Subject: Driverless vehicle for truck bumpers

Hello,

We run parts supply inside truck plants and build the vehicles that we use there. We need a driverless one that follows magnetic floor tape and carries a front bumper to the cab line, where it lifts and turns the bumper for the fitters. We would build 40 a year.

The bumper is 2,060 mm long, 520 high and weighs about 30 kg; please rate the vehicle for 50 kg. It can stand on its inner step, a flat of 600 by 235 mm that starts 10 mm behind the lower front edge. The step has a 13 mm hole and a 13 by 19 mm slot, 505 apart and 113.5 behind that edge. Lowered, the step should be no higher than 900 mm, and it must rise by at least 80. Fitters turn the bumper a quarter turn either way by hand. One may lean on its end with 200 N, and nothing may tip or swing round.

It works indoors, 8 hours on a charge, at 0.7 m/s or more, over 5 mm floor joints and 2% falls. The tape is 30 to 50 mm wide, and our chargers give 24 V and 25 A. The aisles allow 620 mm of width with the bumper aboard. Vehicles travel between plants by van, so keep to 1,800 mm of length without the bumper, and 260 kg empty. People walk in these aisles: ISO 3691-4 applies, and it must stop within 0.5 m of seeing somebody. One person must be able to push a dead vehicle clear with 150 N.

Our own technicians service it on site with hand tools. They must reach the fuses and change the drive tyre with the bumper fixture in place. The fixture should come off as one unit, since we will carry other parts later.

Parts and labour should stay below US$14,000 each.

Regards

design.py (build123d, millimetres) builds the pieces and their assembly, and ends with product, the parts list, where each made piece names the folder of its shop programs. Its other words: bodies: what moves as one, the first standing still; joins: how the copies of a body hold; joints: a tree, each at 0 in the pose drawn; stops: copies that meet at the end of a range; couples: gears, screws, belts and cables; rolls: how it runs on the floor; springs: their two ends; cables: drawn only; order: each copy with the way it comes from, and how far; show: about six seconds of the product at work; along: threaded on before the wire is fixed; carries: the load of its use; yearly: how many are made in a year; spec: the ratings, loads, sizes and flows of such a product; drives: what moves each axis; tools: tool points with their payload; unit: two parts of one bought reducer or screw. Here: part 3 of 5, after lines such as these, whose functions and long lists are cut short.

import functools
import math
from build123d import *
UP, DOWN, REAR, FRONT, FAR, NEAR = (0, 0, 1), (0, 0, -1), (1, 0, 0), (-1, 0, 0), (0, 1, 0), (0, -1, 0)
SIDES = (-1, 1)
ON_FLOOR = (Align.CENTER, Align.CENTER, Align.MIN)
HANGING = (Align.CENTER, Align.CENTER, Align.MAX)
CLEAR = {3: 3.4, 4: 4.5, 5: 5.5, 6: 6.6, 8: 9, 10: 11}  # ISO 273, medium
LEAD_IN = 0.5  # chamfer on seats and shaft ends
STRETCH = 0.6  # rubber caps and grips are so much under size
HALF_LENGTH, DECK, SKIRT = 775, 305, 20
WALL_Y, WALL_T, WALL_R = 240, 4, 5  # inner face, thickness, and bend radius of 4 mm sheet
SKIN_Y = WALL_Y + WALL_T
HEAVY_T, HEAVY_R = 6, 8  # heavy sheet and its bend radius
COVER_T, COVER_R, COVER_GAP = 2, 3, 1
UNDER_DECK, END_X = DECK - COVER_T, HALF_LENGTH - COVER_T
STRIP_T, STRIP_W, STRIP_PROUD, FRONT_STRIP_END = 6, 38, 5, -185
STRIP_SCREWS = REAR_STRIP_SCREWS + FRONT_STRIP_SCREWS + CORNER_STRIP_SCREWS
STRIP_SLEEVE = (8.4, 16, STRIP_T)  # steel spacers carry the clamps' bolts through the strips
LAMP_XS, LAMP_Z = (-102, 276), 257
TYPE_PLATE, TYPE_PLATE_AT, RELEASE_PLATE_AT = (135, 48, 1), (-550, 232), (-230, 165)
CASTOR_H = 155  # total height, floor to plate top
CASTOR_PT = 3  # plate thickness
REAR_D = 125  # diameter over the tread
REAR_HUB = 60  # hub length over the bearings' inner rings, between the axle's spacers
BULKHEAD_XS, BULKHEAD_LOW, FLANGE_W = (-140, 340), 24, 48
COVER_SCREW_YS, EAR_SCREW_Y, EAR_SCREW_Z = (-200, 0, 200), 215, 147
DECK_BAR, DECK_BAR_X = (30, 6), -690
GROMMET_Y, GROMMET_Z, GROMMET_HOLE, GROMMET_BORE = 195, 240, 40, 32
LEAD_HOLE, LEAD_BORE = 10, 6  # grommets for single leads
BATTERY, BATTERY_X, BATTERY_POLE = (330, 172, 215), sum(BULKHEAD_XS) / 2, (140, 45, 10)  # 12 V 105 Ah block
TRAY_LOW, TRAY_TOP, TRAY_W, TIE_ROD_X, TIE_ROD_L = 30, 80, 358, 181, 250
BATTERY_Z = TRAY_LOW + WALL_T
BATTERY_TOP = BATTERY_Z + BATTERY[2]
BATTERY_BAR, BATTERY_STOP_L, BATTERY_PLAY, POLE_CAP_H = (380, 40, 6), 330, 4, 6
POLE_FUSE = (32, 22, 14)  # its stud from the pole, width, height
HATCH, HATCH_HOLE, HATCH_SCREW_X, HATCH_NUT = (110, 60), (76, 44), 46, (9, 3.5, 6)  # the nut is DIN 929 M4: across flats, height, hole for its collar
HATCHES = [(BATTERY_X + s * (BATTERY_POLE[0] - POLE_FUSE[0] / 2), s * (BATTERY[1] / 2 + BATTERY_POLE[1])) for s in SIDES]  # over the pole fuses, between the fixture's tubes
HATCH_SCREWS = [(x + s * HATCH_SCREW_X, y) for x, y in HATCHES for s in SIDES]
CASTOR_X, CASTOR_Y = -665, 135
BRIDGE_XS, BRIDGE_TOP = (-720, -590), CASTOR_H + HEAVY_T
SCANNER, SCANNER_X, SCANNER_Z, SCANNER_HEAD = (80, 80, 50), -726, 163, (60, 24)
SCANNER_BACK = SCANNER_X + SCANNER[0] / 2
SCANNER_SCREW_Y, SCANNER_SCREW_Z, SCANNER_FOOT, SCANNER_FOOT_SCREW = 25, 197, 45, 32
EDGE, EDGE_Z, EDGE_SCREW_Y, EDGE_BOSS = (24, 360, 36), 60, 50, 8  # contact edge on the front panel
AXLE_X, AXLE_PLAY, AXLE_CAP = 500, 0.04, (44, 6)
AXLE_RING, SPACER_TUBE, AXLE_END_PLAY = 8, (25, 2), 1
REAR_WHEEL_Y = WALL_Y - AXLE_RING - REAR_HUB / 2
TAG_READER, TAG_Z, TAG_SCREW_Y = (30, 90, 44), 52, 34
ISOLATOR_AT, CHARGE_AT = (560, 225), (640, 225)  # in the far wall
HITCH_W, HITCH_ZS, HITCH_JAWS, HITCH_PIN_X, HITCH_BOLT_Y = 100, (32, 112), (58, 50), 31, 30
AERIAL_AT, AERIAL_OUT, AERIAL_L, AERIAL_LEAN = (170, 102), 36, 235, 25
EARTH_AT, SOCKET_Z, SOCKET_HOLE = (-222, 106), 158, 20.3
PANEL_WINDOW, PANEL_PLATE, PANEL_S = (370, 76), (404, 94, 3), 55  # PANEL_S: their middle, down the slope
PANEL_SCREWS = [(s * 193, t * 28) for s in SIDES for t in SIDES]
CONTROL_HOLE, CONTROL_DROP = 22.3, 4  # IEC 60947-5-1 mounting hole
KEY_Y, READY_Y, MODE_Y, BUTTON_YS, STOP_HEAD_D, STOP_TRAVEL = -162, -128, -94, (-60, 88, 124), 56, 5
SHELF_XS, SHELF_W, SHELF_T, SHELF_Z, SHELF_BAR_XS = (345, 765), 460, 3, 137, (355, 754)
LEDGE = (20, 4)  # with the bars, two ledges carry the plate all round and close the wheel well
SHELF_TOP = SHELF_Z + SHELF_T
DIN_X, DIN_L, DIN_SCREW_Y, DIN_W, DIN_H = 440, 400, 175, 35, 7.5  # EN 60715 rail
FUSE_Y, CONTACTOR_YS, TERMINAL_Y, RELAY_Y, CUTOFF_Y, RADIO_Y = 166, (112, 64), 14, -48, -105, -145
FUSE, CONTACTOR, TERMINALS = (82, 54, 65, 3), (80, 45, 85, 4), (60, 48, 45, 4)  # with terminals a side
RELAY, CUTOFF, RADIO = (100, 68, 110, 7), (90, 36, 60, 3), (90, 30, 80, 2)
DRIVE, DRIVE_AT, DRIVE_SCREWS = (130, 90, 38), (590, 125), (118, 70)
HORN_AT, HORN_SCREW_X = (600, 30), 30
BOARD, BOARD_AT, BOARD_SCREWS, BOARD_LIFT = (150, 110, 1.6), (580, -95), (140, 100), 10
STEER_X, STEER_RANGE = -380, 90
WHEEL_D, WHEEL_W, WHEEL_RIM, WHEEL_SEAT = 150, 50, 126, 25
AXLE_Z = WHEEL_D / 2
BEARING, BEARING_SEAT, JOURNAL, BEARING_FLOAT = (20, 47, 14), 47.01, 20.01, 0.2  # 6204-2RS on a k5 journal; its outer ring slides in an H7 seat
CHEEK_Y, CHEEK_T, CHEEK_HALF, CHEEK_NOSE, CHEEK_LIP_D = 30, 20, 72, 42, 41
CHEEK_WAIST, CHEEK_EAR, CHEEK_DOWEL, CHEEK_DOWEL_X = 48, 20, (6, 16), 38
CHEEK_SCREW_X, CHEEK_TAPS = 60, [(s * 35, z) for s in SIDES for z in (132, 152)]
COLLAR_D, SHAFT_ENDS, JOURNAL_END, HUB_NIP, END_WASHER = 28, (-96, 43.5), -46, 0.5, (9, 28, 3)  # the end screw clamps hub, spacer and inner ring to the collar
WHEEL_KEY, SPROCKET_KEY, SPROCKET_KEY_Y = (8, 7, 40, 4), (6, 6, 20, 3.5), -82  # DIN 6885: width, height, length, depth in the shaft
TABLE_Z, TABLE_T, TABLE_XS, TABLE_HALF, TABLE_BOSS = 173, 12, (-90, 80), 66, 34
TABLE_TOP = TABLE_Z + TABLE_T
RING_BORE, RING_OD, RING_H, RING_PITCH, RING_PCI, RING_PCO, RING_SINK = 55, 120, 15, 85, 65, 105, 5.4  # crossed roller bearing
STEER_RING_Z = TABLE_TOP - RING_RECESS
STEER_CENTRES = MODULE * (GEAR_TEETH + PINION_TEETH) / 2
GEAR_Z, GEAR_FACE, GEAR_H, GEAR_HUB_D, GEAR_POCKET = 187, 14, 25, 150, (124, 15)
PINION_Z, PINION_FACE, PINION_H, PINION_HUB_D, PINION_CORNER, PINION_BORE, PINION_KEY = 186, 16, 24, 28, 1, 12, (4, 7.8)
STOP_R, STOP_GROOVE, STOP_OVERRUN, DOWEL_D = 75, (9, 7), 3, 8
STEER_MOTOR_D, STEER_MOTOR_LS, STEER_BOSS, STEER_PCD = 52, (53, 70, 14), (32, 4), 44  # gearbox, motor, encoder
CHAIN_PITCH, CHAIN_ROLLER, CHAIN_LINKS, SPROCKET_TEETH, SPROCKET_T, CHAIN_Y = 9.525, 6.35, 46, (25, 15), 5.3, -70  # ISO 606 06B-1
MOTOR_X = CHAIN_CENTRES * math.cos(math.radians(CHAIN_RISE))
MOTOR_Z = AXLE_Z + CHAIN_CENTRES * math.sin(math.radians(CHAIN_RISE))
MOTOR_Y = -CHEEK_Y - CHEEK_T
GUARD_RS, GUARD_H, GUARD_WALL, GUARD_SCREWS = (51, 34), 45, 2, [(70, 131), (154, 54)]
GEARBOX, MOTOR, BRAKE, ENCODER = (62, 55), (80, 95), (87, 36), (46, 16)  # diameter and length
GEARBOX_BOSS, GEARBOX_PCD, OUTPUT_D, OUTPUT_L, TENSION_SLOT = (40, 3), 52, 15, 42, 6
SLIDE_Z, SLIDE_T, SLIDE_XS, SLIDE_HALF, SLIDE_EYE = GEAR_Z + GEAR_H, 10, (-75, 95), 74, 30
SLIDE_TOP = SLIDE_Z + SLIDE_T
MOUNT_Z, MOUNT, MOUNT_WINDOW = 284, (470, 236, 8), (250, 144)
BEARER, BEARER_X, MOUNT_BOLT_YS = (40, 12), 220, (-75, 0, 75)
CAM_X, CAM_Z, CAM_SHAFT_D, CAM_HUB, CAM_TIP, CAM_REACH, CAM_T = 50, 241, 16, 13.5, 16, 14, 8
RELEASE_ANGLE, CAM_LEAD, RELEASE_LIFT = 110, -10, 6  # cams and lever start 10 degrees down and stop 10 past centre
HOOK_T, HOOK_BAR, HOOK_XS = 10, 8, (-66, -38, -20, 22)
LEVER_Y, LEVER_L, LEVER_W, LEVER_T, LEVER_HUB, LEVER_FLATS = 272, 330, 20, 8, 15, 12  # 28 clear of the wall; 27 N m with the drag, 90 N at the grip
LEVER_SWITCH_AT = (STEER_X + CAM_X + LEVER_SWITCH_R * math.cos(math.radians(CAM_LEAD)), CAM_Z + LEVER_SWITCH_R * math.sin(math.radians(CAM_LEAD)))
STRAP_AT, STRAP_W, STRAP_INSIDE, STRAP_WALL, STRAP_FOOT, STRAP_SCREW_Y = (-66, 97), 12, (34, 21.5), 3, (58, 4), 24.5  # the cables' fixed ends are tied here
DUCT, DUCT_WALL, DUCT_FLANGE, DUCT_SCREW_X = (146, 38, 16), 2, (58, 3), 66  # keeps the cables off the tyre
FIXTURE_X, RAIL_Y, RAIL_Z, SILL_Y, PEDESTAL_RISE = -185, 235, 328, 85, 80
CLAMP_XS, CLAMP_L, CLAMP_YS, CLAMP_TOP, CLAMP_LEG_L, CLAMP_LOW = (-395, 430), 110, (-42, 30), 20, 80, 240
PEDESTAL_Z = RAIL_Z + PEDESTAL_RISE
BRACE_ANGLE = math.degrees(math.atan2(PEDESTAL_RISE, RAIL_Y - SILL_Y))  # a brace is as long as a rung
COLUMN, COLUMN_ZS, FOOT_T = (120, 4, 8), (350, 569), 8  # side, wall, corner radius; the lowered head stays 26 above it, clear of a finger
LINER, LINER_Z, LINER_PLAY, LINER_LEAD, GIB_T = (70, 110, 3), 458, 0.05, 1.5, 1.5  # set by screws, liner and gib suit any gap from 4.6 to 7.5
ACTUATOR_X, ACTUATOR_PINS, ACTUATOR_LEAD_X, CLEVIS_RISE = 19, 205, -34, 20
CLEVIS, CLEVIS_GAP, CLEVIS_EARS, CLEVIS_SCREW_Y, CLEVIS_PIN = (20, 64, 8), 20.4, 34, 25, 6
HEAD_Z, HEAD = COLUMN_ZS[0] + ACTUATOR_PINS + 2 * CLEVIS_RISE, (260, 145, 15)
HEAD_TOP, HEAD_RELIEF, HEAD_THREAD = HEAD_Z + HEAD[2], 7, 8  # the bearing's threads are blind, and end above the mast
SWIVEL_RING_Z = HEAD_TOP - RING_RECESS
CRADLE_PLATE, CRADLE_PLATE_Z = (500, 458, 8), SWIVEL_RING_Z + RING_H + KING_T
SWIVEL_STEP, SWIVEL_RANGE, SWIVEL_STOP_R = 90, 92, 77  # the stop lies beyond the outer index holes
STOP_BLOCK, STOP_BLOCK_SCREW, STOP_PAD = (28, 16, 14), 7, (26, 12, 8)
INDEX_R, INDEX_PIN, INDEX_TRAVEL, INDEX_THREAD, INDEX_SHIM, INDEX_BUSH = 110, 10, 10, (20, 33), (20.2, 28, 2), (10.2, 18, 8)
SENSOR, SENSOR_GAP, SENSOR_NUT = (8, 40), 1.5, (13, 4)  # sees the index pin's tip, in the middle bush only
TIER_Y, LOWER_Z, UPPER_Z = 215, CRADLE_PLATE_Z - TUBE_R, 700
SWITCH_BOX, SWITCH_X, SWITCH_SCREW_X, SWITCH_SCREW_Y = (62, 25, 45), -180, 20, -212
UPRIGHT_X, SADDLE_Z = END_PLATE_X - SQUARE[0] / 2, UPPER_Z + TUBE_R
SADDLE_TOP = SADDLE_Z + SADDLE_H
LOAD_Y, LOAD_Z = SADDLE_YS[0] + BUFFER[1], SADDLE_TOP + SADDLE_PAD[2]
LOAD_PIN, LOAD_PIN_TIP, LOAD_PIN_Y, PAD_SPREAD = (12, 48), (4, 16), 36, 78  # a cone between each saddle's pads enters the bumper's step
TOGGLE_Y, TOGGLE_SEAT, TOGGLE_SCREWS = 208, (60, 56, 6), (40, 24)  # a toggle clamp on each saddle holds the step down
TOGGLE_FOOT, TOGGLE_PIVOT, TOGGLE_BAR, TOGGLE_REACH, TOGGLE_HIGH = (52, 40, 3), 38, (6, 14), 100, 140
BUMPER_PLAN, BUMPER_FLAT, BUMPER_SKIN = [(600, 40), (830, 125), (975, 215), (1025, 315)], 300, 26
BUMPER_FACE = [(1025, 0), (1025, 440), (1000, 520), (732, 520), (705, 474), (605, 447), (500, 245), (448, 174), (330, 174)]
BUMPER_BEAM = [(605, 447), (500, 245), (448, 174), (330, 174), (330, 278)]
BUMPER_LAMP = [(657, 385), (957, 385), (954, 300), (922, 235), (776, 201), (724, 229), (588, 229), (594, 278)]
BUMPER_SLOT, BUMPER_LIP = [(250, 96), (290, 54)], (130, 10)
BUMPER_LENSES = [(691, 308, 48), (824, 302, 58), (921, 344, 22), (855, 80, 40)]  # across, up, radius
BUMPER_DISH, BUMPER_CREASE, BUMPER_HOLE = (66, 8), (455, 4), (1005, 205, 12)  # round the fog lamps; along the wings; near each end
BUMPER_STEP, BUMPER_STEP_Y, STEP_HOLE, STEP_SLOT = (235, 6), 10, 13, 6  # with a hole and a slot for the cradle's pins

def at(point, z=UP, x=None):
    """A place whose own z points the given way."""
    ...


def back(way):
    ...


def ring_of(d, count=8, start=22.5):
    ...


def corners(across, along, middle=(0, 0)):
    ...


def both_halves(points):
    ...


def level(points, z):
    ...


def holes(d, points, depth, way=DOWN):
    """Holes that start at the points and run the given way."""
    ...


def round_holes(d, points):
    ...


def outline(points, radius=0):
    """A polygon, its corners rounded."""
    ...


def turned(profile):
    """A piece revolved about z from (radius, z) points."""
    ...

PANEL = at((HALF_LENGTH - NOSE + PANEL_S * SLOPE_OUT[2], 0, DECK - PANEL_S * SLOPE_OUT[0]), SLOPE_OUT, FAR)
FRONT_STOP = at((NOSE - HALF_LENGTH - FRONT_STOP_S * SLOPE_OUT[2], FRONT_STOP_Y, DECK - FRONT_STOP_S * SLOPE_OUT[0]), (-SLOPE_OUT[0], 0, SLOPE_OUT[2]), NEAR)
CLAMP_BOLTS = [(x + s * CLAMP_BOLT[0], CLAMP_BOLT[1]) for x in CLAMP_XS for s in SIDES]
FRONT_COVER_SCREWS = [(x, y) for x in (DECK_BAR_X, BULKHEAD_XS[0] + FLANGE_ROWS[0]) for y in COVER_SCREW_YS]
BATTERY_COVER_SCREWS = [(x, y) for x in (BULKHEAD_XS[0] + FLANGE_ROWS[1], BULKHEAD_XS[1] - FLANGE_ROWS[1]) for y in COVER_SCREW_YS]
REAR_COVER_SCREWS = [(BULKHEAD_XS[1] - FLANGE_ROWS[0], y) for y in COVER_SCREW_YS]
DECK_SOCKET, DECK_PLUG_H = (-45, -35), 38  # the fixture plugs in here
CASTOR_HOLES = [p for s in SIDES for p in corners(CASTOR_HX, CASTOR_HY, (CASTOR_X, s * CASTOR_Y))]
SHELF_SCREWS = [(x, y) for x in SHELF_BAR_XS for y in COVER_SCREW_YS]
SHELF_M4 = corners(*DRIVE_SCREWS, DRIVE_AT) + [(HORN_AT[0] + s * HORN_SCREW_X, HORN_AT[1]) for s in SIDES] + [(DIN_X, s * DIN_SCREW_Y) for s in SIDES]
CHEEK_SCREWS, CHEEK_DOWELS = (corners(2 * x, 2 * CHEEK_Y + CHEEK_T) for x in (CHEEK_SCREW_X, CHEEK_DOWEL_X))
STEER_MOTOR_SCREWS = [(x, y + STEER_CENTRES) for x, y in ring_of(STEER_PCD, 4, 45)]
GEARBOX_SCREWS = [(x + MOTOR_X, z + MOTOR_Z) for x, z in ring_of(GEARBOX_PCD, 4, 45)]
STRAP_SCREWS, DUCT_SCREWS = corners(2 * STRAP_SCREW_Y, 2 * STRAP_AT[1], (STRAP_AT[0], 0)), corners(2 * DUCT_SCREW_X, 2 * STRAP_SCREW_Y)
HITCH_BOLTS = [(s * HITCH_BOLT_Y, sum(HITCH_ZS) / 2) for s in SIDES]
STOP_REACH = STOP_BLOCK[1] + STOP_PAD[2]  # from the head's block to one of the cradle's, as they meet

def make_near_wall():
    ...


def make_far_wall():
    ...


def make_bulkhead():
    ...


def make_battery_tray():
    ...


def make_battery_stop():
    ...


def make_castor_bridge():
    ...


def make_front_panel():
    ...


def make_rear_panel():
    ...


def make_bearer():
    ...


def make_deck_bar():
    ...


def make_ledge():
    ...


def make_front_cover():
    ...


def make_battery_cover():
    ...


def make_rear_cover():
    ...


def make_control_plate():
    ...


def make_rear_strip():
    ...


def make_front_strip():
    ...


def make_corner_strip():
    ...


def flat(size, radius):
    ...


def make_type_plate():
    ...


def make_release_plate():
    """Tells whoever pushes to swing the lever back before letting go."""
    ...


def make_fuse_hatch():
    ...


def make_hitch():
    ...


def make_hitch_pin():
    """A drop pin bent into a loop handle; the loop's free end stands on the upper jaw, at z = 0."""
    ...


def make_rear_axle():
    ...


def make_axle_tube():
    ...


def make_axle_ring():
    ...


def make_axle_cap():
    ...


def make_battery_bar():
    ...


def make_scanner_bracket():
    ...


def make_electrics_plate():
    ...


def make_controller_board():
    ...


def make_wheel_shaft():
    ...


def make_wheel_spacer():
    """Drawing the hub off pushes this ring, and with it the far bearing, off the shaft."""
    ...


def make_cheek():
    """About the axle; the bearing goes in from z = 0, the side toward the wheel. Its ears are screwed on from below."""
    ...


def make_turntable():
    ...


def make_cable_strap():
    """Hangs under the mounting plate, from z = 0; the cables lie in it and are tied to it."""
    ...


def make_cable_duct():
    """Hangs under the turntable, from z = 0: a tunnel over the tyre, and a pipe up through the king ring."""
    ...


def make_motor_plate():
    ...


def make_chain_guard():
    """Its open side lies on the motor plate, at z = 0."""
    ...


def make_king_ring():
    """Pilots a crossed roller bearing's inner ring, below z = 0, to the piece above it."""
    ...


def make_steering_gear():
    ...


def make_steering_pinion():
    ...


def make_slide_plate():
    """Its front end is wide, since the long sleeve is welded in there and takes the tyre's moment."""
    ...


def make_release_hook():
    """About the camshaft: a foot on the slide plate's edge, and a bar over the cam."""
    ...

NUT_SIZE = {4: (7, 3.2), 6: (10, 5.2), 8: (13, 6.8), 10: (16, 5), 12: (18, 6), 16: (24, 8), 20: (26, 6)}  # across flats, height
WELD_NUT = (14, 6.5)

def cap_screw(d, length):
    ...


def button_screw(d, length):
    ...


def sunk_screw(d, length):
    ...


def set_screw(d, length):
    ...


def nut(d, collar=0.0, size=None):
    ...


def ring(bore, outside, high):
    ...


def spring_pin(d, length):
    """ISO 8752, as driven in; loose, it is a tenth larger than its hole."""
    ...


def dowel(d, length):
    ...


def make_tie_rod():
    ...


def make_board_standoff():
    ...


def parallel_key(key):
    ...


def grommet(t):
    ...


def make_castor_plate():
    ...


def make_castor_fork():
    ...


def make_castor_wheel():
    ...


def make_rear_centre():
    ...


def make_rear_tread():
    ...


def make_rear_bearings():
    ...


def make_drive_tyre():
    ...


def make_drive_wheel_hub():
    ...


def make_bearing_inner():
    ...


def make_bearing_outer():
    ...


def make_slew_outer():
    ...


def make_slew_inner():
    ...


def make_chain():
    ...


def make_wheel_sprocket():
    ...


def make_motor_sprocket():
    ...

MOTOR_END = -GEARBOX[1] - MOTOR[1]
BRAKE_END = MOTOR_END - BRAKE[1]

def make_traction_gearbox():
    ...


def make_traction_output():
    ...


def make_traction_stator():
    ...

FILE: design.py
def make_traction_rotor():
    top = -GEARBOX[1]
    return turned([(0, -25.5), (5.5, -25.5), (5.5, top - 14), (25, top - 14), (25, MOTOR_END + 14), (5.5, MOTOR_END + 14), (5.5, MOTOR_END - 0.2), (31, MOTOR_END - 0.2), (31, MOTOR_END - 6),
                   (5.5, MOTOR_END - 6), (5.5, BRAKE_END - 10), (0, BRAKE_END - 10)])


def make_traction_brake():
    r = BRAKE[0] / 2
    return turned([(32, MOTOR_END), (r, MOTOR_END), (r, BRAKE_END + 1), (r - 1, BRAKE_END), (12.5, BRAKE_END), (12.5, MOTOR_END - 6.2), (32, MOTOR_END - 6.2)])


def make_traction_encoder():
    r, end = ENCODER[0] / 2, BRAKE_END - ENCODER[1]
    return turned([(5.6, BRAKE_END), (r, BRAKE_END), (r, end + 2), (r - 2, end), (0, end), (0, BRAKE_END - 11), (5.6, BRAKE_END - 11)])


def make_steering_gearbox():
    with BuildPart() as box:
        Cylinder(STEER_MOTOR_D / 2, STEER_MOTOR_LS[0], align=HANGING)
        Cylinder(STEER_BOSS[0] / 2, STEER_BOSS[1], align=ON_FLOOR)
        holes(5, level(ring_of(STEER_PCD, 4, 45), 0), 10)
        holes(PINION_BORE + 0.1, [(0, 0, STEER_BOSS[1])], 24.1)
    return box.part


def make_steering_motor():
    top, r = -STEER_MOTOR_LS[0], STEER_MOTOR_D / 2 - 1
    end = top - STEER_MOTOR_LS[1]
    return turned([(0, top), (r, top), (r, end + 2), (r - 2, end), (r - 4, end), (r - 4, end - STEER_MOTOR_LS[2]), (0, end - STEER_MOTOR_LS[2])])


def make_steering_output():
    top = PINION_Z + PINION_H - TABLE_Z
    with BuildPart() as shaft:
        with Locations((0, 0, top)):
            Cylinder(PINION_BORE / 2, top + 20, align=HANGING)
        with Locations((PINION_BORE / 2 - 0.5, 0, top - 13)):
            Box(4, PINION_KEY[0], 18)  # key
    return shaft.part


def make_limit_switch():
    return turned([(0, 0), (6, 0), (6, 30), (4, 32), (4, 36), (0, 36)])


def make_actuator_housing():
    low, gear, top = 14, 30, ACTUATOR_PINS - 17
    with BuildPart() as housing:
        with BuildSketch(Plane.XY.offset(low)):
            with Locations((-ACTUATOR_X, 0)):
                SlotCenterToCenter(2 * ACTUATOR_X, 44)
        extrude(amount=gear)
        with Locations((0, 0, low)):  # the eye's flat end takes the thrust
            Box(20, 20, low + CLEVIS_RISE - CLEVIS[2], align=HANGING)
        holes(CLEVIS_PIN + 0.4, [(0, -10, 0)], 20, FAR)
        with Locations((ACTUATOR_LEAD_X, 0, low)):
            Cylinder(5, 11, align=HANGING)  # cable gland
        with Locations((-2 * ACTUATOR_X, 0, low + gear)):
            Cylinder(17, 58, align=ON_FLOOR)  # motor
        with Locations((0, 0, low + gear)):
            Cylinder(16.5, top - low - gear, align=ON_FLOOR)
        holes(20.3, [(0, 0, top)], top - low - gear + 2)
    return housing.part


def make_actuator_rod():
    with BuildPart() as rod:
        top = ACTUATOR_PINS + CLEVIS_RISE - CLEVIS[2]
        add(turned([(0, 44), (10, 44), (10, top - LEAD_IN), (10 - LEAD_IN, top), (0, top)]))
        holes(CLEVIS_PIN + 0.4, [(0, -10, ACTUATOR_PINS)], 20, FAR)
    return rod.part


def make_index_body():
    with BuildPart() as body:
        Cylinder(INDEX_THREAD[0] / 2, INDEX_THREAD[1], align=HANGING)
        with BuildSketch():
            RegularPolygon(11, 6, major_radius=False)
        extrude(amount=10)
        Hole(INDEX_PIN / 2 + 0.03)
    return body.part


def make_index_pin():
    r, tip = INDEX_PIN / 2, -INDEX_THREAD[1] - INDEX_TRAVEL
    return turned([(0, tip), (r - 0.6, tip), (r, tip + 0.6), (r, 10.05), (11, 10.05), (11, 22), (16.5, 30), (16.5, 35), (11, 41), (0, 42)])


def make_home_sensor():
    r, long = SENSOR[0] / 2, SENSOR[1]
    return turned([(0, 0), (r, 0), (r, long - 6), (r - 1, long - 5), (r - 1, long), (0, long)])


def make_toggle_base():
    half, cheek = TOGGLE_BAR[0] / 2 + 0.1, 3
    with BuildPart() as base:
        add(flat(TOGGLE_FOOT, 4))
        for x in (half, -half - cheek):
            extrude(Plane.YZ.offset(x) * outline(both_halves([(TOGGLE_FOOT[1] / 2 - 4, 0), (TOGGLE_BAR[1] / 2 + 2, TOGGLE_PIVOT + 9)]), 1), cheek, dir=REAR)
        with Locations(at((0, 0, TOGGLE_PIVOT), REAR)):
            Cylinder(3, 2 * (half + cheek + 1))
        holes(CLEAR[6], level(corners(*TOGGLE_SCREWS), 0), TOGGLE_FOOT[2], UP)
    return base.part


def make_toggle_arm():  # arm, spindle, links and handle as one piece
    (t, high), tip = TOGGLE_BAR, LOAD_Z + BUMPER_STEP[1] - SADDLE_TOP - TOGGLE_SEAT[2]
    low, top, nose = TOGGLE_PIVOT - high / 2, TOGGLE_PIVOT + high / 2, -TOGGLE_REACH - high / 2
    with BuildPart() as arm:
        extrude(Plane.YZ * outline([(nose, low), (high / 2, low), (high / 2, TOGGLE_HIGH - 10), (-high / 2, TOGGLE_HIGH - 10), (-high / 2, top), (nose, top)], 3), t / 2, both=True)
        with Locations((0, -TOGGLE_REACH, tip)):
            add(turned([(0, 0), (8, 0), (8, 7), (4, 8), (4, top - tip + 8), (0, top - tip + 8)]))
        with Locations((0, 0, TOGGLE_HIGH)):
            Cylinder(10, TOGGLE_HIGH / 2, align=HANGING)
        holes(6.1, [(-t / 2, 0, TOGGLE_PIVOT)], t, REAR)
    return arm.part


# ---------------------------------------------------------------- bought units: electrics

def make_battery():
    with BuildPart() as battery:
        Box(*BATTERY, align=ON_FLOOR)
        fillet(battery.edges().filter_by_position(Axis.Z, 0, BATTERY[2] / 2), 6)
        add(make_battery_poles(), mode=Mode.SUBTRACT)
    return battery.part


def make_battery_poles():
    """Each is cast into the lid by a collar."""
    top = BATTERY_POLE[2]
    pole = turned([(0, -10), (9, -10), (9, -6), (6, -6), (6, 0), (9, 0), (9, top), (4, top), (4, 0), (0, 0)])
    with BuildPart() as poles:
        with Locations(*[(s * BATTERY_POLE[0], BATTERY_POLE[1], BATTERY[2]) for s in SIDES]):
            add(pole)
    return poles.part


def make_pole_cap():  # ring lug, M8 bolt and boot as one piece
    return turned([(0, -8), (4, -8), (4, 0), (9.2, 0), (9.2, -9), (12, -9), (12, POLE_CAP_H - 2), (10, POLE_CAP_H), (0, POLE_CAP_H)])


def make_pole_fuse():
    """A pole cap with a cube fuse beside it, under the same boot."""
    reach, wide, high = POLE_FUSE
    with BuildPart() as fuse:
        add(make_pole_cap())
        with Locations((-wide / 2, 0, POLE_CAP_H)):
            Box(reach, wide, high, align=(Align.MAX, Align.CENTER, Align.MAX))
        Box(wide, wide / 2, POLE_CAP_H, align=(Align.MAX, Align.CENTER, Align.MIN))
    return fuse.part


def make_scanner():
    with BuildPart() as scanner:
        add(flat(SCANNER, 8))
        holes(5, [(SCANNER[0] / 2, s * SCANNER_SCREW_Y, SCANNER_SCREW_Z - SCANNER_Z) for s in SIDES], 9, FRONT)
    return scanner.part


def make_scanner_head():
    return turned([(0, 0), (SCANNER_HEAD[0] / 2, 0), (SCANNER_HEAD[0] / 2 - 5, -SCANNER_HEAD[1]), (0, -SCANNER_HEAD[1])])


def make_contact_edge():
    with BuildPart() as edge:
        Box(*EDGE, align=(Align.MAX, Align.CENTER, Align.CENTER))
        fillet(edge.edges().filter_by(Axis.Y).group_by(Axis.X)[0], 14)
        holes(5, [(0, s * EDGE_SCREW_Y, 0) for s in SIDES], 10, FRONT)
        with Locations(at((0, 0, 0), REAR)):
            Cylinder(LEAD_HOLE / 2 - 0.5, EDGE_BOSS, align=ON_FLOOR)  # the lead's moulded sleeve passes the panel
    return edge.part


def make_tag_reader():
    with BuildPart() as reader:
        Box(*TAG_READER, align=(Align.MIN, Align.CENTER, Align.CENTER))
        fillet(reader.edges().filter_by(Axis.X), 4)
        holes(CLEAR[4], [(0, s * TAG_SCREW_Y, 0) for s in SIDES], TAG_READER[0], REAR)
    return reader.part


def make_din_rail():
    with BuildPart() as rail:
        half = [(12.5, 1), (12.5, DIN_H), (DIN_W / 2, DIN_H), (DIN_W / 2, DIN_H - 1), (13.5, DIN_H - 1), (13.5, 0)]
        extrude(Plane.XZ * outline(half + [(-x, z) for x, z in half[::-1]]), DIN_L / 2, both=True)
        holes(CLEAR[4], [(0, s * DIN_SCREW_Y, 0) for s in SIDES], 1, UP)
    return rail.part


def terminals(size, end):
    """The terminal screws on one ledge of a rail device."""
    long, wide, high, count = size
    return [(end * (long / 2 - 8), wide * ((k + 0.5) / count - 0.5), 0.7 * high) for k in range(count)]


def rail_device(size):
    """A case whose two sprung claws snap over the rail's lips, with a terminal ledge at each end."""
    long, wide, high, count = size
    lip, claw = DIN_W / 2, DIN_W / 2 + 1.5
    half = [(lip - 1, DIN_H), (lip - 1, 20), (lip, 20), (lip, DIN_H - 1), (lip - 0.7, DIN_H - 1), (lip, 3), (claw, 3), (claw, 20), (claw + 1.5, 20), (claw + 1.5, 3), (long / 2, 3),
            (long / 2, 0.7 * high), (long / 2 - 16, 0.7 * high), (long / 2 - 16, high)]
    with BuildPart() as device:
        extrude(Plane.XZ * outline(both_halves(half)), wide / 2, both=True)
        holes(0.6 * wide / count, terminals(size, -1) + terminals(size, 1), 2)
    return device.part


def make_traction_drive():
    long, wide, high = DRIVE
    with BuildPart() as drive:
        add(flat((long, wide, 3), 3))
        Box(long - 26, wide, high, align=ON_FLOOR)
        with Locations((0, 0, high)):
            with GridLocations(0, 8, 1, 9):
                Box(long - 26, 4, 10, align=HANGING, mode=Mode.SUBTRACT)  # cooling fins
        with Locations((13 - long / 2, 0, 3)):
            Box(12, 52, 16, align=(Align.MAX, Align.CENTER, Align.MIN))  # terminals
        holes(CLEAR[4], level(corners(*DRIVE_SCREWS), 0), 3, UP)
    return drive.part


def make_horn():
    with BuildPart() as horn:
        with BuildSketch():
            SlotCenterToCenter(2 * HORN_SCREW_X, 14)
        extrude(amount=3)
        Cylinder(23, 30, align=ON_FLOOR)
        holes(10, [(0, 0, 30)], 8)
        holes(CLEAR[4], [(s * HORN_SCREW_X, 0, 0) for s in SIDES], 3, UP)
    return horn.part


def operator(top):
    """The front of a 22 mm panel control: bezel, then the given crown."""
    return turned([(0, -14), (11, -14), (11, 0), (14.5, 0), (14.5, 7), (13, 9), *top])


def make_push_button():
    return operator([(11.5, 9), (11.5, 12), (10, 13), (0, 13)])


def make_ready_lamp():
    return operator([(11.5, 9), (10, 14), (6, 17), (0, 18)])


def turn_knob(long, thick, high):
    with BuildPart() as switch:
        add(operator([(11.5, 9), (11.5, 12), (0, 12)]))
        with Locations((0, 0, 12)):
            add(flat((thick, long, high), thick / 2 - 0.4))
    return switch.part


def make_stop_body():
    return turned([(0, -14), (11, -14), (11, 0), (30, 0), (30, 2), (18, 4), (16, 13), (9.1, 13), (9.1, 4), (0, 4)])

def make_stop_head():
    r = STOP_HEAD_D / 2
    return turned([(0, 4 + STOP_TRAVEL), (9, 4 + STOP_TRAVEL), (9, 19), (r - 1, 19), (r, 20), (r, 28), (r - 4, 33), (r - 14, 36), (0, 37)])


def make_contact_block():
    """Screws onto the control's barrel from behind; z = 0 is the panel's back."""
    with BuildPart() as block:
        Cylinder(14.5, 14, align=HANGING)
        with Locations((0, 0, -14)):
            Box(22, 38, 28, align=HANGING)
        holes(22, [(0, 0, 0)], 13)
        holes(6, level(corners(10, 28), -42), 2, UP)  # terminal screws
    return block.part


def make_socket():
    return turned([(0, -16), (10, -16), (10, 0), (13, 0), (13, 4), (11, 5), (11, 11), (8, 11), (8, 2), (0, 2)])


def make_socket_cap():
    r = 11 - STRETCH / 2
    return turned([(0, 11), (r, 11), (r, 5), (13, 5), (13, 12), (12, 13), (0, 13)])


def make_deck_plug():
    """About the socket's flange; its coupling ring screws onto the socket's rim."""
    return turned([(0, 2), (7.9, 2), (7.9, 11), (11, 11), (11, 5), (13, 5), (13, 20), (10, 22), (10, 32), (7, DECK_PLUG_H), (0, DECK_PLUG_H)])


def make_cable_gland():
    with BuildPart() as gland:
        add(turned([(5, -8), (8, -8), (8, 0), (7.6, 0), (7.6, 5.5), (10.6, 5.5), (10.6, 19), (7.6, 25), (2.5, 25), (2.5, 18), (5, 16)]))
        with BuildSketch():
            RegularPolygon(9.5, 6, major_radius=False)
            Circle(7, mode=Mode.SUBTRACT)
        extrude(amount=3.5)
    return gland.part


def make_marker_lamp():
    return turned([(0, -18), (9, -18), (10, -16), (10, 0), (12, 0), (11, 2.5), (6, 4), (0, 4.5)])


def make_aerial_socket():
    return turned([(0, -14), (5, -14), (5, 0), (8, 0), (8, 6), (4, 6), (4, 13), (0, 13)])


def make_aerial():
    """Screws off its socket, so that the rear cover can slide out."""
    lean = (math.sin(math.radians(AERIAL_LEAN)), math.cos(math.radians(AERIAL_LEAN)), 0)
    with BuildPart() as aerial:
        add(turned([(0, 14), (4, 14), (4, 6), (6.5, 6), (6.5, AERIAL_OUT + 5), (4.5, AERIAL_OUT + 7), (0, AERIAL_OUT + 7)]))
        with Locations(at((0, 0, AERIAL_OUT), lean, UP)):
            Cone(5.5, 3.5, AERIAL_L, align=ON_FLOOR)
    return aerial.part


def make_lift_switch():
    """An up and down switch in a case; its tongue lies on z = 0 behind it."""
    long, deep, high = SWITCH_BOX
    with BuildPart() as box:
        Box(*SWITCH_BOX, align=(Align.CENTER, Align.MAX, Align.CENTER))
        fillet(box.edges().filter_by(Axis.Y), 6)
        Box(long - 8, 28, 3, align=(Align.CENTER, Align.MIN, Align.MIN))
        with Locations(*[at((s * 14, -deep, 0), NEAR) for s in SIDES]):
            Cylinder(9, 4, align=ON_FLOOR)
        holes(CLEAR[4], [(s * SWITCH_SCREW_X, SWITCH_SCREW_Y + CRADLE_PLATE[1] / 2, 0) for s in SIDES], 3, UP)
    return box.part


# ---------------------------------------------------------------- the load

@functools.cache
def bumper_skin(front, rear):
    """The bumper's curved wall, between two depths behind its face."""
    with BuildPart() as skin:
        with BuildSketch():
            with BuildLine():
                for y in (front, rear):
                    Line((-BUMPER_FLAT, y), (BUMPER_FLAT, y))
                    for s in SIDES:
                        Spline((s * BUMPER_FLAT, y), *[(s * (x - y / 2), d + y) for x, d in BUMPER_PLAN], tangents=((s, 0), (s * 0.2, 1)))
                for s in SIDES:
                    Line(*[(s * (BUMPER_PLAN[-1][0] - y / 2), BUMPER_PLAN[-1][1] + y) for y in (front, rear)])
            make_face()
        extrude(amount=BUMPER_FACE[2][1])
    return skin.part


def front_view(points, radius=0):
    with BuildPart() as prism:
        extrude(Plane.XZ.offset(30) * outline(points, radius), 450, dir=FAR)
    return prism.part


@functools.cache
def lamp_windows():
    return [front_view([(s * x, z) for x, z in BUMPER_LAMP], 22) for s in SIDES]


@functools.cache
def lens_places():
    """Each lens's seat on the bumper's face, with its radius."""
    places = []
    for x, z, r in BUMPER_LENSES:
        for s in SIDES:
            point, normal = bumper_skin(0, BUMPER_SKIN).find_intersection_points(Axis((s * x, -50, z), FAR))[0]
            places.append((Location(Plane(point, z_dir=normal)), r))
    return places


def lens_seats():
    for place, r in lens_places():
        with Locations(place):
            Cylinder(r, 2 * (BUMPER_SKIN - 8), mode=Mode.SUBTRACT)


def make_bumper_shell():
    reach = BUMPER_FACE[0][0] + 20
    with BuildPart() as shell:
        add(bumper_skin(0, BUMPER_SKIN))
        add(front_view(both_halves([(reach if x == BUMPER_FACE[0][0] else x, z) for x, z in BUMPER_FACE])), mode=Mode.INTERSECT)
        add(bumper_skin(-BUMPER_LIP[1], 2) & front_view(both_halves([(reach, 0), (reach, BUMPER_LIP[0] + 25), (600, BUMPER_LIP[0] + 25), (520, BUMPER_LIP[0]), (420, 30)])))  # the lower lip stands forward
        with BuildSketch():  # the step, on which it stands
            with Locations((0, BUMPER_STEP_Y)):
                Rectangle(2 * BUMPER_FLAT, BUMPER_STEP[0], align=(Align.CENTER, Align.MIN))
            round_holes(STEP_HOLE, [(-UPRIGHT_X, LOAD_PIN_Y - LOAD_Y)])
            with Locations((UPRIGHT_X, LOAD_PIN_Y - LOAD_Y)):
                SlotCenterToCenter(STEP_SLOT, STEP_HOLE, mode=Mode.SUBTRACT)
        extrude(amount=BUMPER_STEP[1])
        add(bumper_skin(-2, BUMPER_CREASE[1]) & front_view(both_halves([(reach, BUMPER_CREASE[0]), (reach, BUMPER_FACE[2][1] + 10)])), mode=Mode.SUBTRACT)
        for place, r in lens_places()[-2:]:
            with Locations(place):
                add(turned([(0, -BUMPER_DISH[1]), (r + 4, -BUMPER_DISH[1]), (BUMPER_DISH[0], 0), (BUMPER_DISH[0], 2 * BUMPER_SKIN), (0, 2 * BUMPER_SKIN)]), mode=Mode.SUBTRACT)
        holes(BUMPER_HOLE[2], [(s * BUMPER_HOLE[0], 0, BUMPER_HOLE[1]) for s in SIDES], BUMPER_PLAN[-1][1] + BUMPER_SKIN, FAR)
        add(lamp_windows(), mode=Mode.SUBTRACT)
        add(front_view(both_halves(BUMPER_SLOT), 6), mode=Mode.SUBTRACT)
        lens_seats()
    return shell.part


def make_bumper_trim():
    with BuildPart() as trim:
        add(bumper_skin(8, BUMPER_SKIN) & front_view(both_halves(BUMPER_BEAM)))
        add([bumper_skin(8, BUMPER_SKIN) & window for window in lamp_windows()])
        add(bumper_skin(16, BUMPER_SKIN) & front_view(both_halves(BUMPER_SLOT), 6))
        with Locations((0, 8, 350), (0, 8, 440)):
            Box(400, 12, 56, mode=Mode.SUBTRACT)  # number plate recess and tread
        with Locations((0, BUMPER_SKIN, sum(z for x, z in BUMPER_SLOT) / 2)):
            with GridLocations(72, 0, 7, 1):
                Box(44, BUMPER_SKIN, 22, mode=Mode.SUBTRACT)  # grille
        lens_seats()
    return trim.part


def make_bumper_lenses():
    with BuildPart() as lenses:
        for place, r in lens_places():
            with Locations(place):
                add(turned([(0, 8 - BUMPER_SKIN), (r - 0.2, 8 - BUMPER_SKIN), (r - 0.2, -4), (0.85 * r, 1), (0.5 * r, 5), (0, 7)]))
    return lenses.part


# ---------------------------------------------------------------- places

UNIT = Pos(STEER_X, 0, 0)
FIXTURE = Pos(FIXTURE_X, 0, 0)
AXLE = UNIT * at((0, 0, AXLE_Z), FAR)
TRACTION = UNIT * at((MOTOR_X, MOTOR_Y, MOTOR_Z), NEAR)
CHAIN = UNIT * at((0, CHAIN_Y, AXLE_Z), NEAR)
MOTOR_SPROCKET = UNIT * at((MOTOR_X, CHAIN_Y, MOTOR_Z), NEAR)
STEER_MOTOR = UNIT * at((0, STEER_CENTRES, TABLE_Z), UP, FAR)
CAMSHAFT = UNIT * Pos(CAM_X, 0, CAM_Z)
ACTUATOR = FIXTURE * Pos(ACTUATOR_X, 0, COLUMN_ZS[0] + CLEVIS_RISE)
INDEX = FIXTURE * at((INDEX_R, 0, HEAD_Z - INDEX_SHIM[2]), DOWN)
HOME = INDEX * at((0, 0, -INDEX_THREAD[1] - INDEX_TRAVEL - SENSOR_GAP), DOWN)
LEVER_SWITCH = at((LEVER_SWITCH_AT[0], LEVER_Y - SENSOR_GAP, LEVER_SWITCH_AT[1]), NEAR)
HEAD_STOP = FIXTURE * Pos(-SWIVEL_STOP_R, 0, HEAD_TOP)
CRADLE_STOPS = [FIXTURE * Rot(0, 0, -s * SWIVEL_RANGE) * Pos(-SWIVEL_STOP_R, s * STOP_REACH, CRADLE_PLATE_Z - STOP_BLOCK[2]) for s in SIDES]
CLEVISES = [FIXTURE * at((ACTUATOR_X, 0, z), way) for z, way in ((COLUMN_ZS[0], UP), (HEAD_Z, DOWN))]
TOGGLES = [FIXTURE * Pos(s * UPRIGHT_X, TOGGLE_Y, SADDLE_TOP + TOGGLE_SEAT[2]) for s in SIDES]
CHARGE = at((CHARGE_AT[0], SKIN_Y, CHARGE_AT[1]), FAR)
LOAD = Pos(FIXTURE_X, LOAD_Y, LOAD_Z)
CASTORS = [at((CASTOR_X, s * CASTOR_Y, CASTOR_H), UP, FRONT) for s in SIDES]
REAR_WHEELS = [at((AXLE_X, s * REAR_WHEEL_Y - REAR_HUB / 2, REAR_D / 2), FAR) for s in SIDES]
BATTERIES = [at((BATTERY_X, s * BATTERY[1] / 2, BATTERY_Z), UP, (s, 0, 0)) for s in SIDES]
POLES = [place * Pos(s * BATTERY_POLE[0], BATTERY_POLE[1], BATTERY[2] + BATTERY_POLE[2]) for place in BATTERIES for s in SIDES]
SLEW_RINGS = [UNIT * Pos(0, 0, STEER_RING_Z), FIXTURE * Pos(0, 0, SWIVEL_RING_Z)]
WHEEL_BEARINGS = [UNIT * at((0, s * CHEEK_Y, AXLE_Z), (0, s, 0)) for s in SIDES]
CLAMPS = [at((x, s * RAIL_Y, RAIL_Z), UP, (s, 0, 0)) for s in SIDES for x in CLAMP_XS]
FRAME_TUBES = [(s * y, z) for y, z in ((SILL_Y, PEDESTAL_Z), (TIER_Y, LOWER_Z), (TIER_Y, UPPER_Z)) for s in SIDES]
CONTROL_YS = (KEY_Y, READY_Y, MODE_Y, 0, *BUTTON_YS)
RADIO_AT, CUTOFF_AT, RELAY_AT, TERMINALS_AT, FUSE_AT = ((DIN_X, y, SHELF_TOP) for y in (RADIO_Y, CUTOFF_Y, RELAY_Y, TERMINAL_Y, FUSE_Y))


def sideways(y):
    """For a plate drawn in x and z: its thickness runs from y toward the near side."""
    return at((0, y, 0), NEAR)


def both_sides(y, t):
    return [sideways(-y), sideways(y + t)]


def across(x, z, y):
    """For a tube that runs across from y and saddles tubes along x."""
    return at((x, y, z), REAR, FAR)


def control(y, depth=0):
    return PANEL * Pos(y, -CONTROL_DROP, -COVER_T - depth)


def outward(s):
    return (0, s, 0)


def on_camshaft(y, angle=CAM_LEAD):
    """For a plate on the camshaft: its thickness runs from y toward the near side, and its x stands so many degrees up."""
    return CAMSHAFT * sideways(y) * Rot(0, 0, angle)


def in_column(way, out):
    """For a liner or gib, whose back lies so far out from the column's axis."""
    return FIXTURE * at(Vector(way) * out + Vector(0, 0, LINER_Z), back(way), (way[1], -way[0], 0))


def brace_way(s):
    return (0, -s * math.cos(math.radians(BRACE_ANGLE)), math.sin(math.radians(BRACE_ANGLE)))


def copies_of(piece, places):
    return [place * piece for place in places]


def standing(piece, points, z, way=UP, base=Location()):
    return [base * at((x, y, z), way) * piece for x, y in points]


if __name__ == "__main__":
    assembly = Compound(children=[
        sideways(-WALL_Y) * make_near_wall(),  # Near wall-1
        sideways(SKIN_Y) * make_far_wall(),  # Far wall-1
        *copies_of(make_bulkhead(), [at((x, 0, 0), UP, way) for x, way in zip(BULKHEAD_XS, (REAR, FRONT))]),  # Bulkhead
        Pos(BATTERY_X, 0, 0) * make_battery_tray(),  # Battery tray-1
        *standing(make_battery_stop(), [(BATTERY_X + s * (BATTERY[0] + DECK_BAR[1] + BATTERY_PLAY) / 2, 0) for s in SIDES], BATTERY_Z),  # Battery stop
        Location() * make_castor_bridge(),  # Castor bridge-1
        at((-END_X, 0, 0), REAR) * make_front_panel(),  # Front panel-1
        at((END_X - WALL_T, 0, 0), REAR) * make_rear_panel(),  # Rear panel-1
        *standing(make_bearer(), [(s * BEARER_X, 0) for s in SIDES], MOUNT_Z, base=UNIT),  # Bearer
        *copies_of(make_deck_bar(), [Pos(DECK_BAR_X, 0, UNDER_DECK), *(Pos(x, 0, SHELF_Z) for x in SHELF_BAR_XS)]),  # Deck bar
        *standing(make_ledge(), [(sum(SHELF_BAR_XS) / 2, s * (WALL_Y - LEDGE[0] / 2)) for s in SIDES], SHELF_Z),  # Ledge
        *[at((x, s * WALL_Y, z), outward(-s)) * nut(8, size=WELD_NUT) for s in SIDES for x, z in CLAMP_BOLTS],  # Weld nut
        Location() * make_front_cover(),  # Front cover-1
        Pos(0, 0, UNDER_DECK) * make_battery_cover(),  # Battery cover-1
        Location() * make_rear_cover(),  # Rear cover-1
        *standing(button_screw(4, 8), FRONT_COVER_SCREWS + BATTERY_COVER_SCREWS + REAR_COVER_SCREWS, DECK),  # Cover screw
        *[at((HALF_LENGTH, s * EAR_SCREW_Y, EAR_SCREW_Z), REAR) * button_screw(4, 8) for s in SIDES],  # Cover screw
        *standing(make_fuse_hatch(), HATCHES, DECK),  # Fuse hatch
        *standing(nut(4, size=HATCH_NUT[:2]), HATCH_SCREWS, UNDER_DECK, DOWN),  # Hatch nut
        *standing(button_screw(4, 8), HATCH_SCREWS, DECK + COVER_T),  # Cover screw
        *copies_of(make_rear_strip(), both_sides(SKIN_Y, STRIP_T)),  # Rear strip
        *copies_of(make_front_strip(), both_sides(SKIN_Y, STRIP_T)),  # Front strip
        *copies_of(make_corner_strip(), both_sides(SKIN_Y, STRIP_T)),  # Corner strip
        *[at((x, s * (SKIN_Y + STRIP_T), z), outward(s)) * button_screw(4, 10) for s in SIDES for x, z in STRIP_SCREWS],  # Strip screw
        *[at((x, s * SKIN_Y, z), outward(s)) * ring(*STRIP_SLEEVE) for s in SIDES for x, z in CLAMP_BOLTS],  # Strip sleeve
        sideways(-SKIN_Y) * Pos(*TYPE_PLATE_AT) * make_type_plate(),  # Type plate-1
        sideways(SKIN_Y + TYPE_PLATE[2]) * Pos(*RELEASE_PLATE_AT) * make_release_plate(),  # Release plate-1
        *copies_of(make_marker_lamp(), [at((x, s * SKIN_Y, LAMP_Z), outward(s)) for s in SIDES for x in LAMP_XS]),  # Marker lamp
        *copies_of(nut(20), [at((x, s * WALL_Y, LAMP_Z), outward(-s)) for s in SIDES for x in LAMP_XS]),  # Lamp nut
        Pos(END_X, 0, 0) * make_hitch(),  # Hitch-1
        *[at((END_X + HEAVY_T, y, z), REAR) * cap_screw(8, 20) for y, z in HITCH_BOLTS],  # Hitch bolt
        at((END_X, *EARTH_AT), REAR) * button_screw(8, 16),  # Earth bolt-1
        *[at((END_X - WALL_T, y, z), FRONT) * nut(8, 2.4) for y, z in HITCH_BOLTS + [EARTH_AT]],  # Panel lock nut
        Pos(END_X + HITCH_PIN_X, 0, HITCH_ZS[1]) * make_hitch_pin(),  # Hitch pin-1
        at((END_X, *AERIAL_AT), REAR) * make_aerial_socket(),  # Aerial socket-1
        at((END_X, *AERIAL_AT), REAR) * make_aerial(),  # Aerial-1
        at((END_X - WALL_T, *AERIAL_AT), FRONT) * nut(10),  # Aerial nut-1
        PANEL * Pos(0, 0, -COVER_T) * make_control_plate(),  # Control plate-1
        *standing(button_screw(4, 12), PANEL_SCREWS, 0, base=PANEL),  # Control plate screw
        *standing(nut(4, 1.8), PANEL_SCREWS, -COVER_T - PANEL_PLATE[2], DOWN, PANEL),  # Control plate nut
        control(KEY_Y) * turn_knob(20, 3, 22),  # Key switch-1
        control(READY_Y) * make_ready_lamp(),  # Ready lamp-1
        control(MODE_Y) * turn_knob(24, 7, 12),  # Mode switch-1
        *copies_of(make_push_button(), [control(y) for y in BUTTON_YS]),  # Push button
        *copies_of(make_stop_body(), [control(0), FRONT_STOP]),  # Stop body
        *copies_of(make_stop_head(), [control(0), FRONT_STOP]),  # Stop head
        *copies_of(make_contact_block(), [control(y, PANEL_PLATE[2]) for y in CONTROL_YS] + [FRONT_STOP * Pos(0, 0, -COVER_T)]),  # Contact block
        at((ISOLATOR_AT[0], SKIN_Y, ISOLATOR_AT[1]), FAR) * turn_knob(34, 9, 16),  # Isolator knob-1
        at((ISOLATOR_AT[0], WALL_Y, ISOLATOR_AT[1]), FAR) * make_contact_block(),  # Isolator-1
        at((HALF_LENGTH, 0, SOCKET_Z), REAR) * make_socket(),  # Pendant socket-1
        CHARGE * make_socket(),  # Charging socket-1
        CHARGE * make_socket_cap(),  # Socket cap-1
        Pos(*DECK_SOCKET, DECK) * make_socket(),  # Deck socket-1
        Pos(*DECK_SOCKET, DECK) * make_deck_plug(),  # Deck plug-1
        *copies_of(nut(20), [at((END_X, 0, SOCKET_Z), FRONT), at((CHARGE_AT[0], WALL_Y, CHARGE_AT[1]), NEAR), at((*DECK_SOCKET, UNDER_DECK), DOWN)]),  # Socket nut
        *copies_of(grommet(WALL_T), [at((x, s * GROMMET_Y, GROMMET_Z), way) for x, way in zip(BULKHEAD_XS, (REAR, FRONT)) for s in SIDES]),  # Grommet
        *copies_of(grommet(HEAVY_T), [at((BRIDGE_XS[1], s * GROMMET_Y, GROMMET_Z), FRONT) for s in SIDES]),  # Bridge grommet

        *copies_of(make_castor_plate(), CASTORS),  # Castor plate
        *copies_of(make_castor_fork(), CASTORS),  # Castor fork
        *copies_of(make_castor_wheel(), CASTORS),  # Castor wheel
        *standing(ring(8.4, 16, 1.6), CASTOR_HOLES, BRIDGE_TOP),  # Castor washer
        *standing(cap_screw(8, 20), CASTOR_HOLES, BRIDGE_TOP + 1.6),  # Castor bolt
        *standing(nut(8, 2.4), CASTOR_HOLES, CASTOR_H - CASTOR_PT, DOWN),  # Castor nut
        at((AXLE_X, 0, REAR_D / 2), FAR) * make_rear_axle(),  # Rear axle-1
        at((AXLE_X, 0, REAR_D / 2), FAR) * make_axle_tube(),  # Axle tube-1
        *copies_of(make_axle_ring(), [at((AXLE_X, s * (WALL_Y - AXLE_RING / 2), REAR_D / 2), FAR) for s in SIDES]),  # Axle ring
        *copies_of(make_axle_cap(), [at((AXLE_X, s * SKIN_Y, REAR_D / 2), outward(s)) for s in SIDES]),  # Axle cap
        *[at((AXLE_X, s * (SKIN_Y + AXLE_CAP[1]), REAR_D / 2), outward(s)) * sunk_screw(8, 20) for s in SIDES],  # Axle screw
        *copies_of(make_rear_centre(), REAR_WHEELS),  # Rear wheel centre
        *copies_of(make_rear_tread(), REAR_WHEELS),  # Rear tyre
        *copies_of(make_rear_bearings(), REAR_WHEELS),  # Rear wheel bearings

        *copies_of(make_battery(), BATTERIES),  # Battery
        *copies_of(make_battery_poles(), BATTERIES),  # Battery poles
        *copies_of(make_pole_cap(), POLES[::2]),  # Pole cap
        *copies_of(make_pole_fuse(), POLES[1::2]),  # Pole fuse
        Pos(BATTERY_X, 0, BATTERY_TOP) * make_battery_bar(),  # Battery bar-1
        *standing(make_tie_rod(), [(BATTERY_X + s * TIE_ROD_X, 0) for s in SIDES], TRAY_LOW - 9 + TIE_ROD_L),  # Tie rod
        *[Pos(BATTERY_X + s * TIE_ROD_X, 0, z) * nut(8) for z in (BATTERY_Z, TRAY_LOW - NUT_SIZE[8][1]) for s in SIDES],  # Tie rod nut
        *standing(nut(8, 2.4), [(BATTERY_X + s * TIE_ROD_X, 0) for s in SIDES], BATTERY_TOP + BATTERY_BAR[2]),  # Battery nut
        Pos(SCANNER_BACK, 0, BRIDGE_TOP) * make_scanner_bracket(),  # Scanner bracket-1
        Pos(SCANNER_X, 0, SCANNER_Z) * make_scanner(),  # Scanner-1
        Pos(SCANNER_X, 0, SCANNER_Z) * make_scanner_head(),  # Scanner head-1
        *[at((SCANNER_BACK + WALL_T, s * SCANNER_SCREW_Y, SCANNER_SCREW_Z), REAR) * cap_screw(5, 10) for s in SIDES],  # Scanner screw
        *standing(cap_screw(5, 10), [(SCANNER_BACK + SCANNER_FOOT_SCREW, s * SCANNER_SCREW_Y) for s in SIDES], BRIDGE_TOP + WALL_T),  # Scanner screw
        Pos(-END_X, 0, EDGE_Z) * make_contact_edge(),  # Contact edge-1
        *[at((WALL_T - END_X, s * EDGE_SCREW_Y, EDGE_Z), REAR) * button_screw(5, 12) for s in SIDES],  # Edge screw
        Pos(BULKHEAD_XS[1], 0, TAG_Z) * make_tag_reader(),  # Tag reader-1
        *[at((BULKHEAD_XS[1] + TAG_READER[0], s * TAG_SCREW_Y, TAG_Z), REAR) * cap_screw(4, 35) for s in SIDES],  # Tag reader screw
        Pos(0, 0, SHELF_Z) * make_electrics_plate(),  # Electrics plate-1
        *standing(button_screw(4, 10), SHELF_SCREWS, SHELF_TOP),  # Electrics plate screw
        Pos(DIN_X, 0, SHELF_TOP) * make_din_rail(),  # Mounting rail-1
        *standing(button_screw(4, 6), SHELF_M4[6:], SHELF_TOP + 1),  # Rail screw
        Pos(*FUSE_AT) * rail_device(FUSE),  # Fuse holder-1
        *standing(rail_device(CONTACTOR), [(DIN_X, y) for y in CONTACTOR_YS], SHELF_TOP),  # Contactor
        Pos(*TERMINALS_AT) * rail_device(TERMINALS),  # Terminal block-1
        Pos(*RELAY_AT) * rail_device(RELAY),  # Safety relay-1
        Pos(*CUTOFF_AT) * rail_device(CUTOFF),  # Battery guard-1
        Pos(*RADIO_AT) * rail_device(RADIO),  # Radio-1
        Pos(*DRIVE_AT, SHELF_TOP) * make_traction_drive(),  # Traction drive-1
        Pos(*HORN_AT, SHELF_TOP) * make_horn(),  # Horn-1
        *standing(cap_screw(4, 8), SHELF_M4[:6], SHELF_TOP + 3),  # Device screw
        *standing(make_board_standoff(), corners(*BOARD_SCREWS, BOARD_AT), SHELF_TOP),  # Board standoff
        Pos(*BOARD_AT, SHELF_TOP + BOARD_LIFT) * make_controller_board(),  # Controller board-1
        *standing(cap_screw(3, 6), corners(*BOARD_SCREWS, BOARD_AT), SHELF_TOP + BOARD_LIFT + BOARD[2]),  # Board screw

        AXLE * make_wheel_shaft(),  # Wheel shaft-1
        AXLE * make_drive_wheel_hub(),  # Drive wheel hub-1
        AXLE * make_drive_tyre(),  # Drive tyre-1
        AXLE * at((WHEEL_SEAT / 2 - WHEEL_KEY[3], 0, 0), REAR, UP) * parallel_key(WHEEL_KEY),  # Wheel key-1
        AXLE * at((BEARING[0] / 2 - SPROCKET_KEY[3], 0, SPROCKET_KEY_Y), REAR, UP) * parallel_key(SPROCKET_KEY),  # Sprocket key-1
        AXLE * Pos(0, 0, WHEEL_W / 2) * make_wheel_spacer(),  # Wheel spacer-1
        AXLE * Pos(0, 0, CHEEK_Y + BEARING[2]) * ring(*END_WASHER),  # Shaft washer-1
        AXLE * Pos(0, 0, CHEEK_Y + BEARING[2] + END_WASHER[2]) * cap_screw(8, 20),  # Shaft screw-1
        *copies_of(make_bearing_inner(), WHEEL_BEARINGS),  # Wheel bearing inner
        *copies_of(make_bearing_outer(), WHEEL_BEARINGS),  # Wheel bearing outer
        *copies_of(make_cheek(), [UNIT * at((0, s * CHEEK_Y, AXLE_Z), outward(s), (-s, 0, 0)) for s in SIDES]),  # Cheek
        UNIT * Pos(0, 0, TABLE_Z) * make_turntable(),  # Turntable-1
        *standing(dowel(*CHEEK_DOWEL), CHEEK_DOWELS, TABLE_Z - CHEEK_DOWEL[1] / 2, base=UNIT),  # Cheek dowel
        *standing(cap_screw(8, 30), CHEEK_SCREWS, TABLE_Z - CHEEK_EAR, DOWN, UNIT),  # Cheek screw
        UNIT * Pos(-STOP_R, 0, TABLE_Z) * spring_pin(DOWEL_D, 20),  # Steering stop-1
        UNIT * Pos(0, 0, TABLE_Z) * make_cable_duct(),  # Cable duct-1
        *standing(cap_screw(4, 10), DUCT_SCREWS, TABLE_Z - DUCT_FLANGE[1], DOWN, UNIT),  # Duct screw
        *copies_of(make_cable_strap(), [UNIT * at((STRAP_AT[0], s * STRAP_AT[1], MOUNT_Z), UP, FAR) for s in SIDES]),  # Cable strap
        *standing(cap_screw(4, 10), STRAP_SCREWS, MOUNT_Z - STRAP_FOOT[1], DOWN, UNIT),  # Strap screw
        UNIT * sideways(MOTOR_Y) * make_motor_plate(),  # Motor plate-1
        *[UNIT * at((x, MOTOR_Y - HEAVY_T, z), NEAR) * cap_screw(8, 20) for x, z in CHEEK_TAPS],  # Motor plate screw
        TRACTION * make_traction_gearbox(),  # Traction gearbox-1
        TRACTION * make_traction_output(),  # Traction output-1
        TRACTION * make_traction_stator(),  # Traction motor-1
        TRACTION * make_traction_rotor(),  # Traction rotor-1
        TRACTION * make_traction_brake(),  # Traction brake-1
        TRACTION * make_traction_encoder(),  # Traction encoder-1
        *[UNIT * at((x, MOTOR_Y - HEAVY_T, z), NEAR) * cap_screw(5, 16) for x, z in GEARBOX_SCREWS],  # Gearbox screw
        CHAIN * make_wheel_sprocket(),  # Wheel sprocket-1
        MOTOR_SPROCKET * make_motor_sprocket(),  # Motor sprocket-1
        *[place * at((top, 0, 12), REAR) * set_screw(5, 8) for place, top in ((CHAIN, BEARING[0] / 2 + 10.5), (MOTOR_SPROCKET, OUTPUT_D / 2 + 10))],  # Sprocket screw
        CHAIN * make_chain(),  # Chain-1
        UNIT * sideways(MOTOR_Y - HEAVY_T) * make_chain_guard(),  # Chain guard-1
        *[UNIT * at((x, MOTOR_Y - HEAVY_T - 3, z), NEAR) * cap_screw(4, 8) for x, z in GUARD_SCREWS],  # Guard screw

        STEER_MOTOR * make_steering_gearbox(),  # Steering gearbox-1
        STEER_MOTOR * make_steering_motor(),  # Steering motor-1
        STEER_MOTOR * make_steering_output(),  # Steering output-1
        *standing(sunk_screw(5, 20), STEER_MOTOR_SCREWS, TABLE_TOP, base=UNIT),  # Steering motor screw
        STEER_MOTOR * Pos(0, 0, PINION_Z - TABLE_Z) * make_steering_pinion(),  # Steering pinion-1
        STEER_MOTOR * at((0, PINION_BORE / 2 + 8, PINION_Z - TABLE_Z + (PINION_FACE + PINION_H) / 2), FAR) * set_screw(4, 8),  # Pinion screw-1
        *copies_of(make_slew_outer(), SLEW_RINGS),  # Slewing outer ring
        *copies_of(make_slew_inner(), SLEW_RINGS),  # Slewing inner ring
        *[place * Pos(x, y, RING_H - RING_SINK) * cap_screw(5, 16) for place in SLEW_RINGS for x, y in ring_of(RING_PCO)],  # Outer ring screw
        *copies_of(make_king_ring(), [place * Pos(0, 0, RING_H) for place in SLEW_RINGS]),  # King ring
        UNIT * Pos(0, 0, GEAR_Z) * make_steering_gear(),  # Steering gear-1
        UNIT * Pos(0, 0, SLIDE_Z) * make_slide_plate(),  # Slide plate-1
        *standing(cap_screw(5, 35), ring_of(RING_PCI), SLIDE_TOP, base=UNIT),  # Gear screw
        *standing(make_limit_switch(), [(s * STEER_CENTRES, 0) for s in SIDES], SLIDE_Z, base=UNIT),  # Limit switch
        *standing(nut(12), [(s * STEER_CENTRES, 0) for s in SIDES], SLIDE_TOP, base=UNIT),  # Limit switch nut
        *copies_of(make_release_hook(), [UNIT * Pos(CAM_X, 0, 0) * place for place in both_sides(SLIDE_HALF, HOOK_T)]),  # Release hook
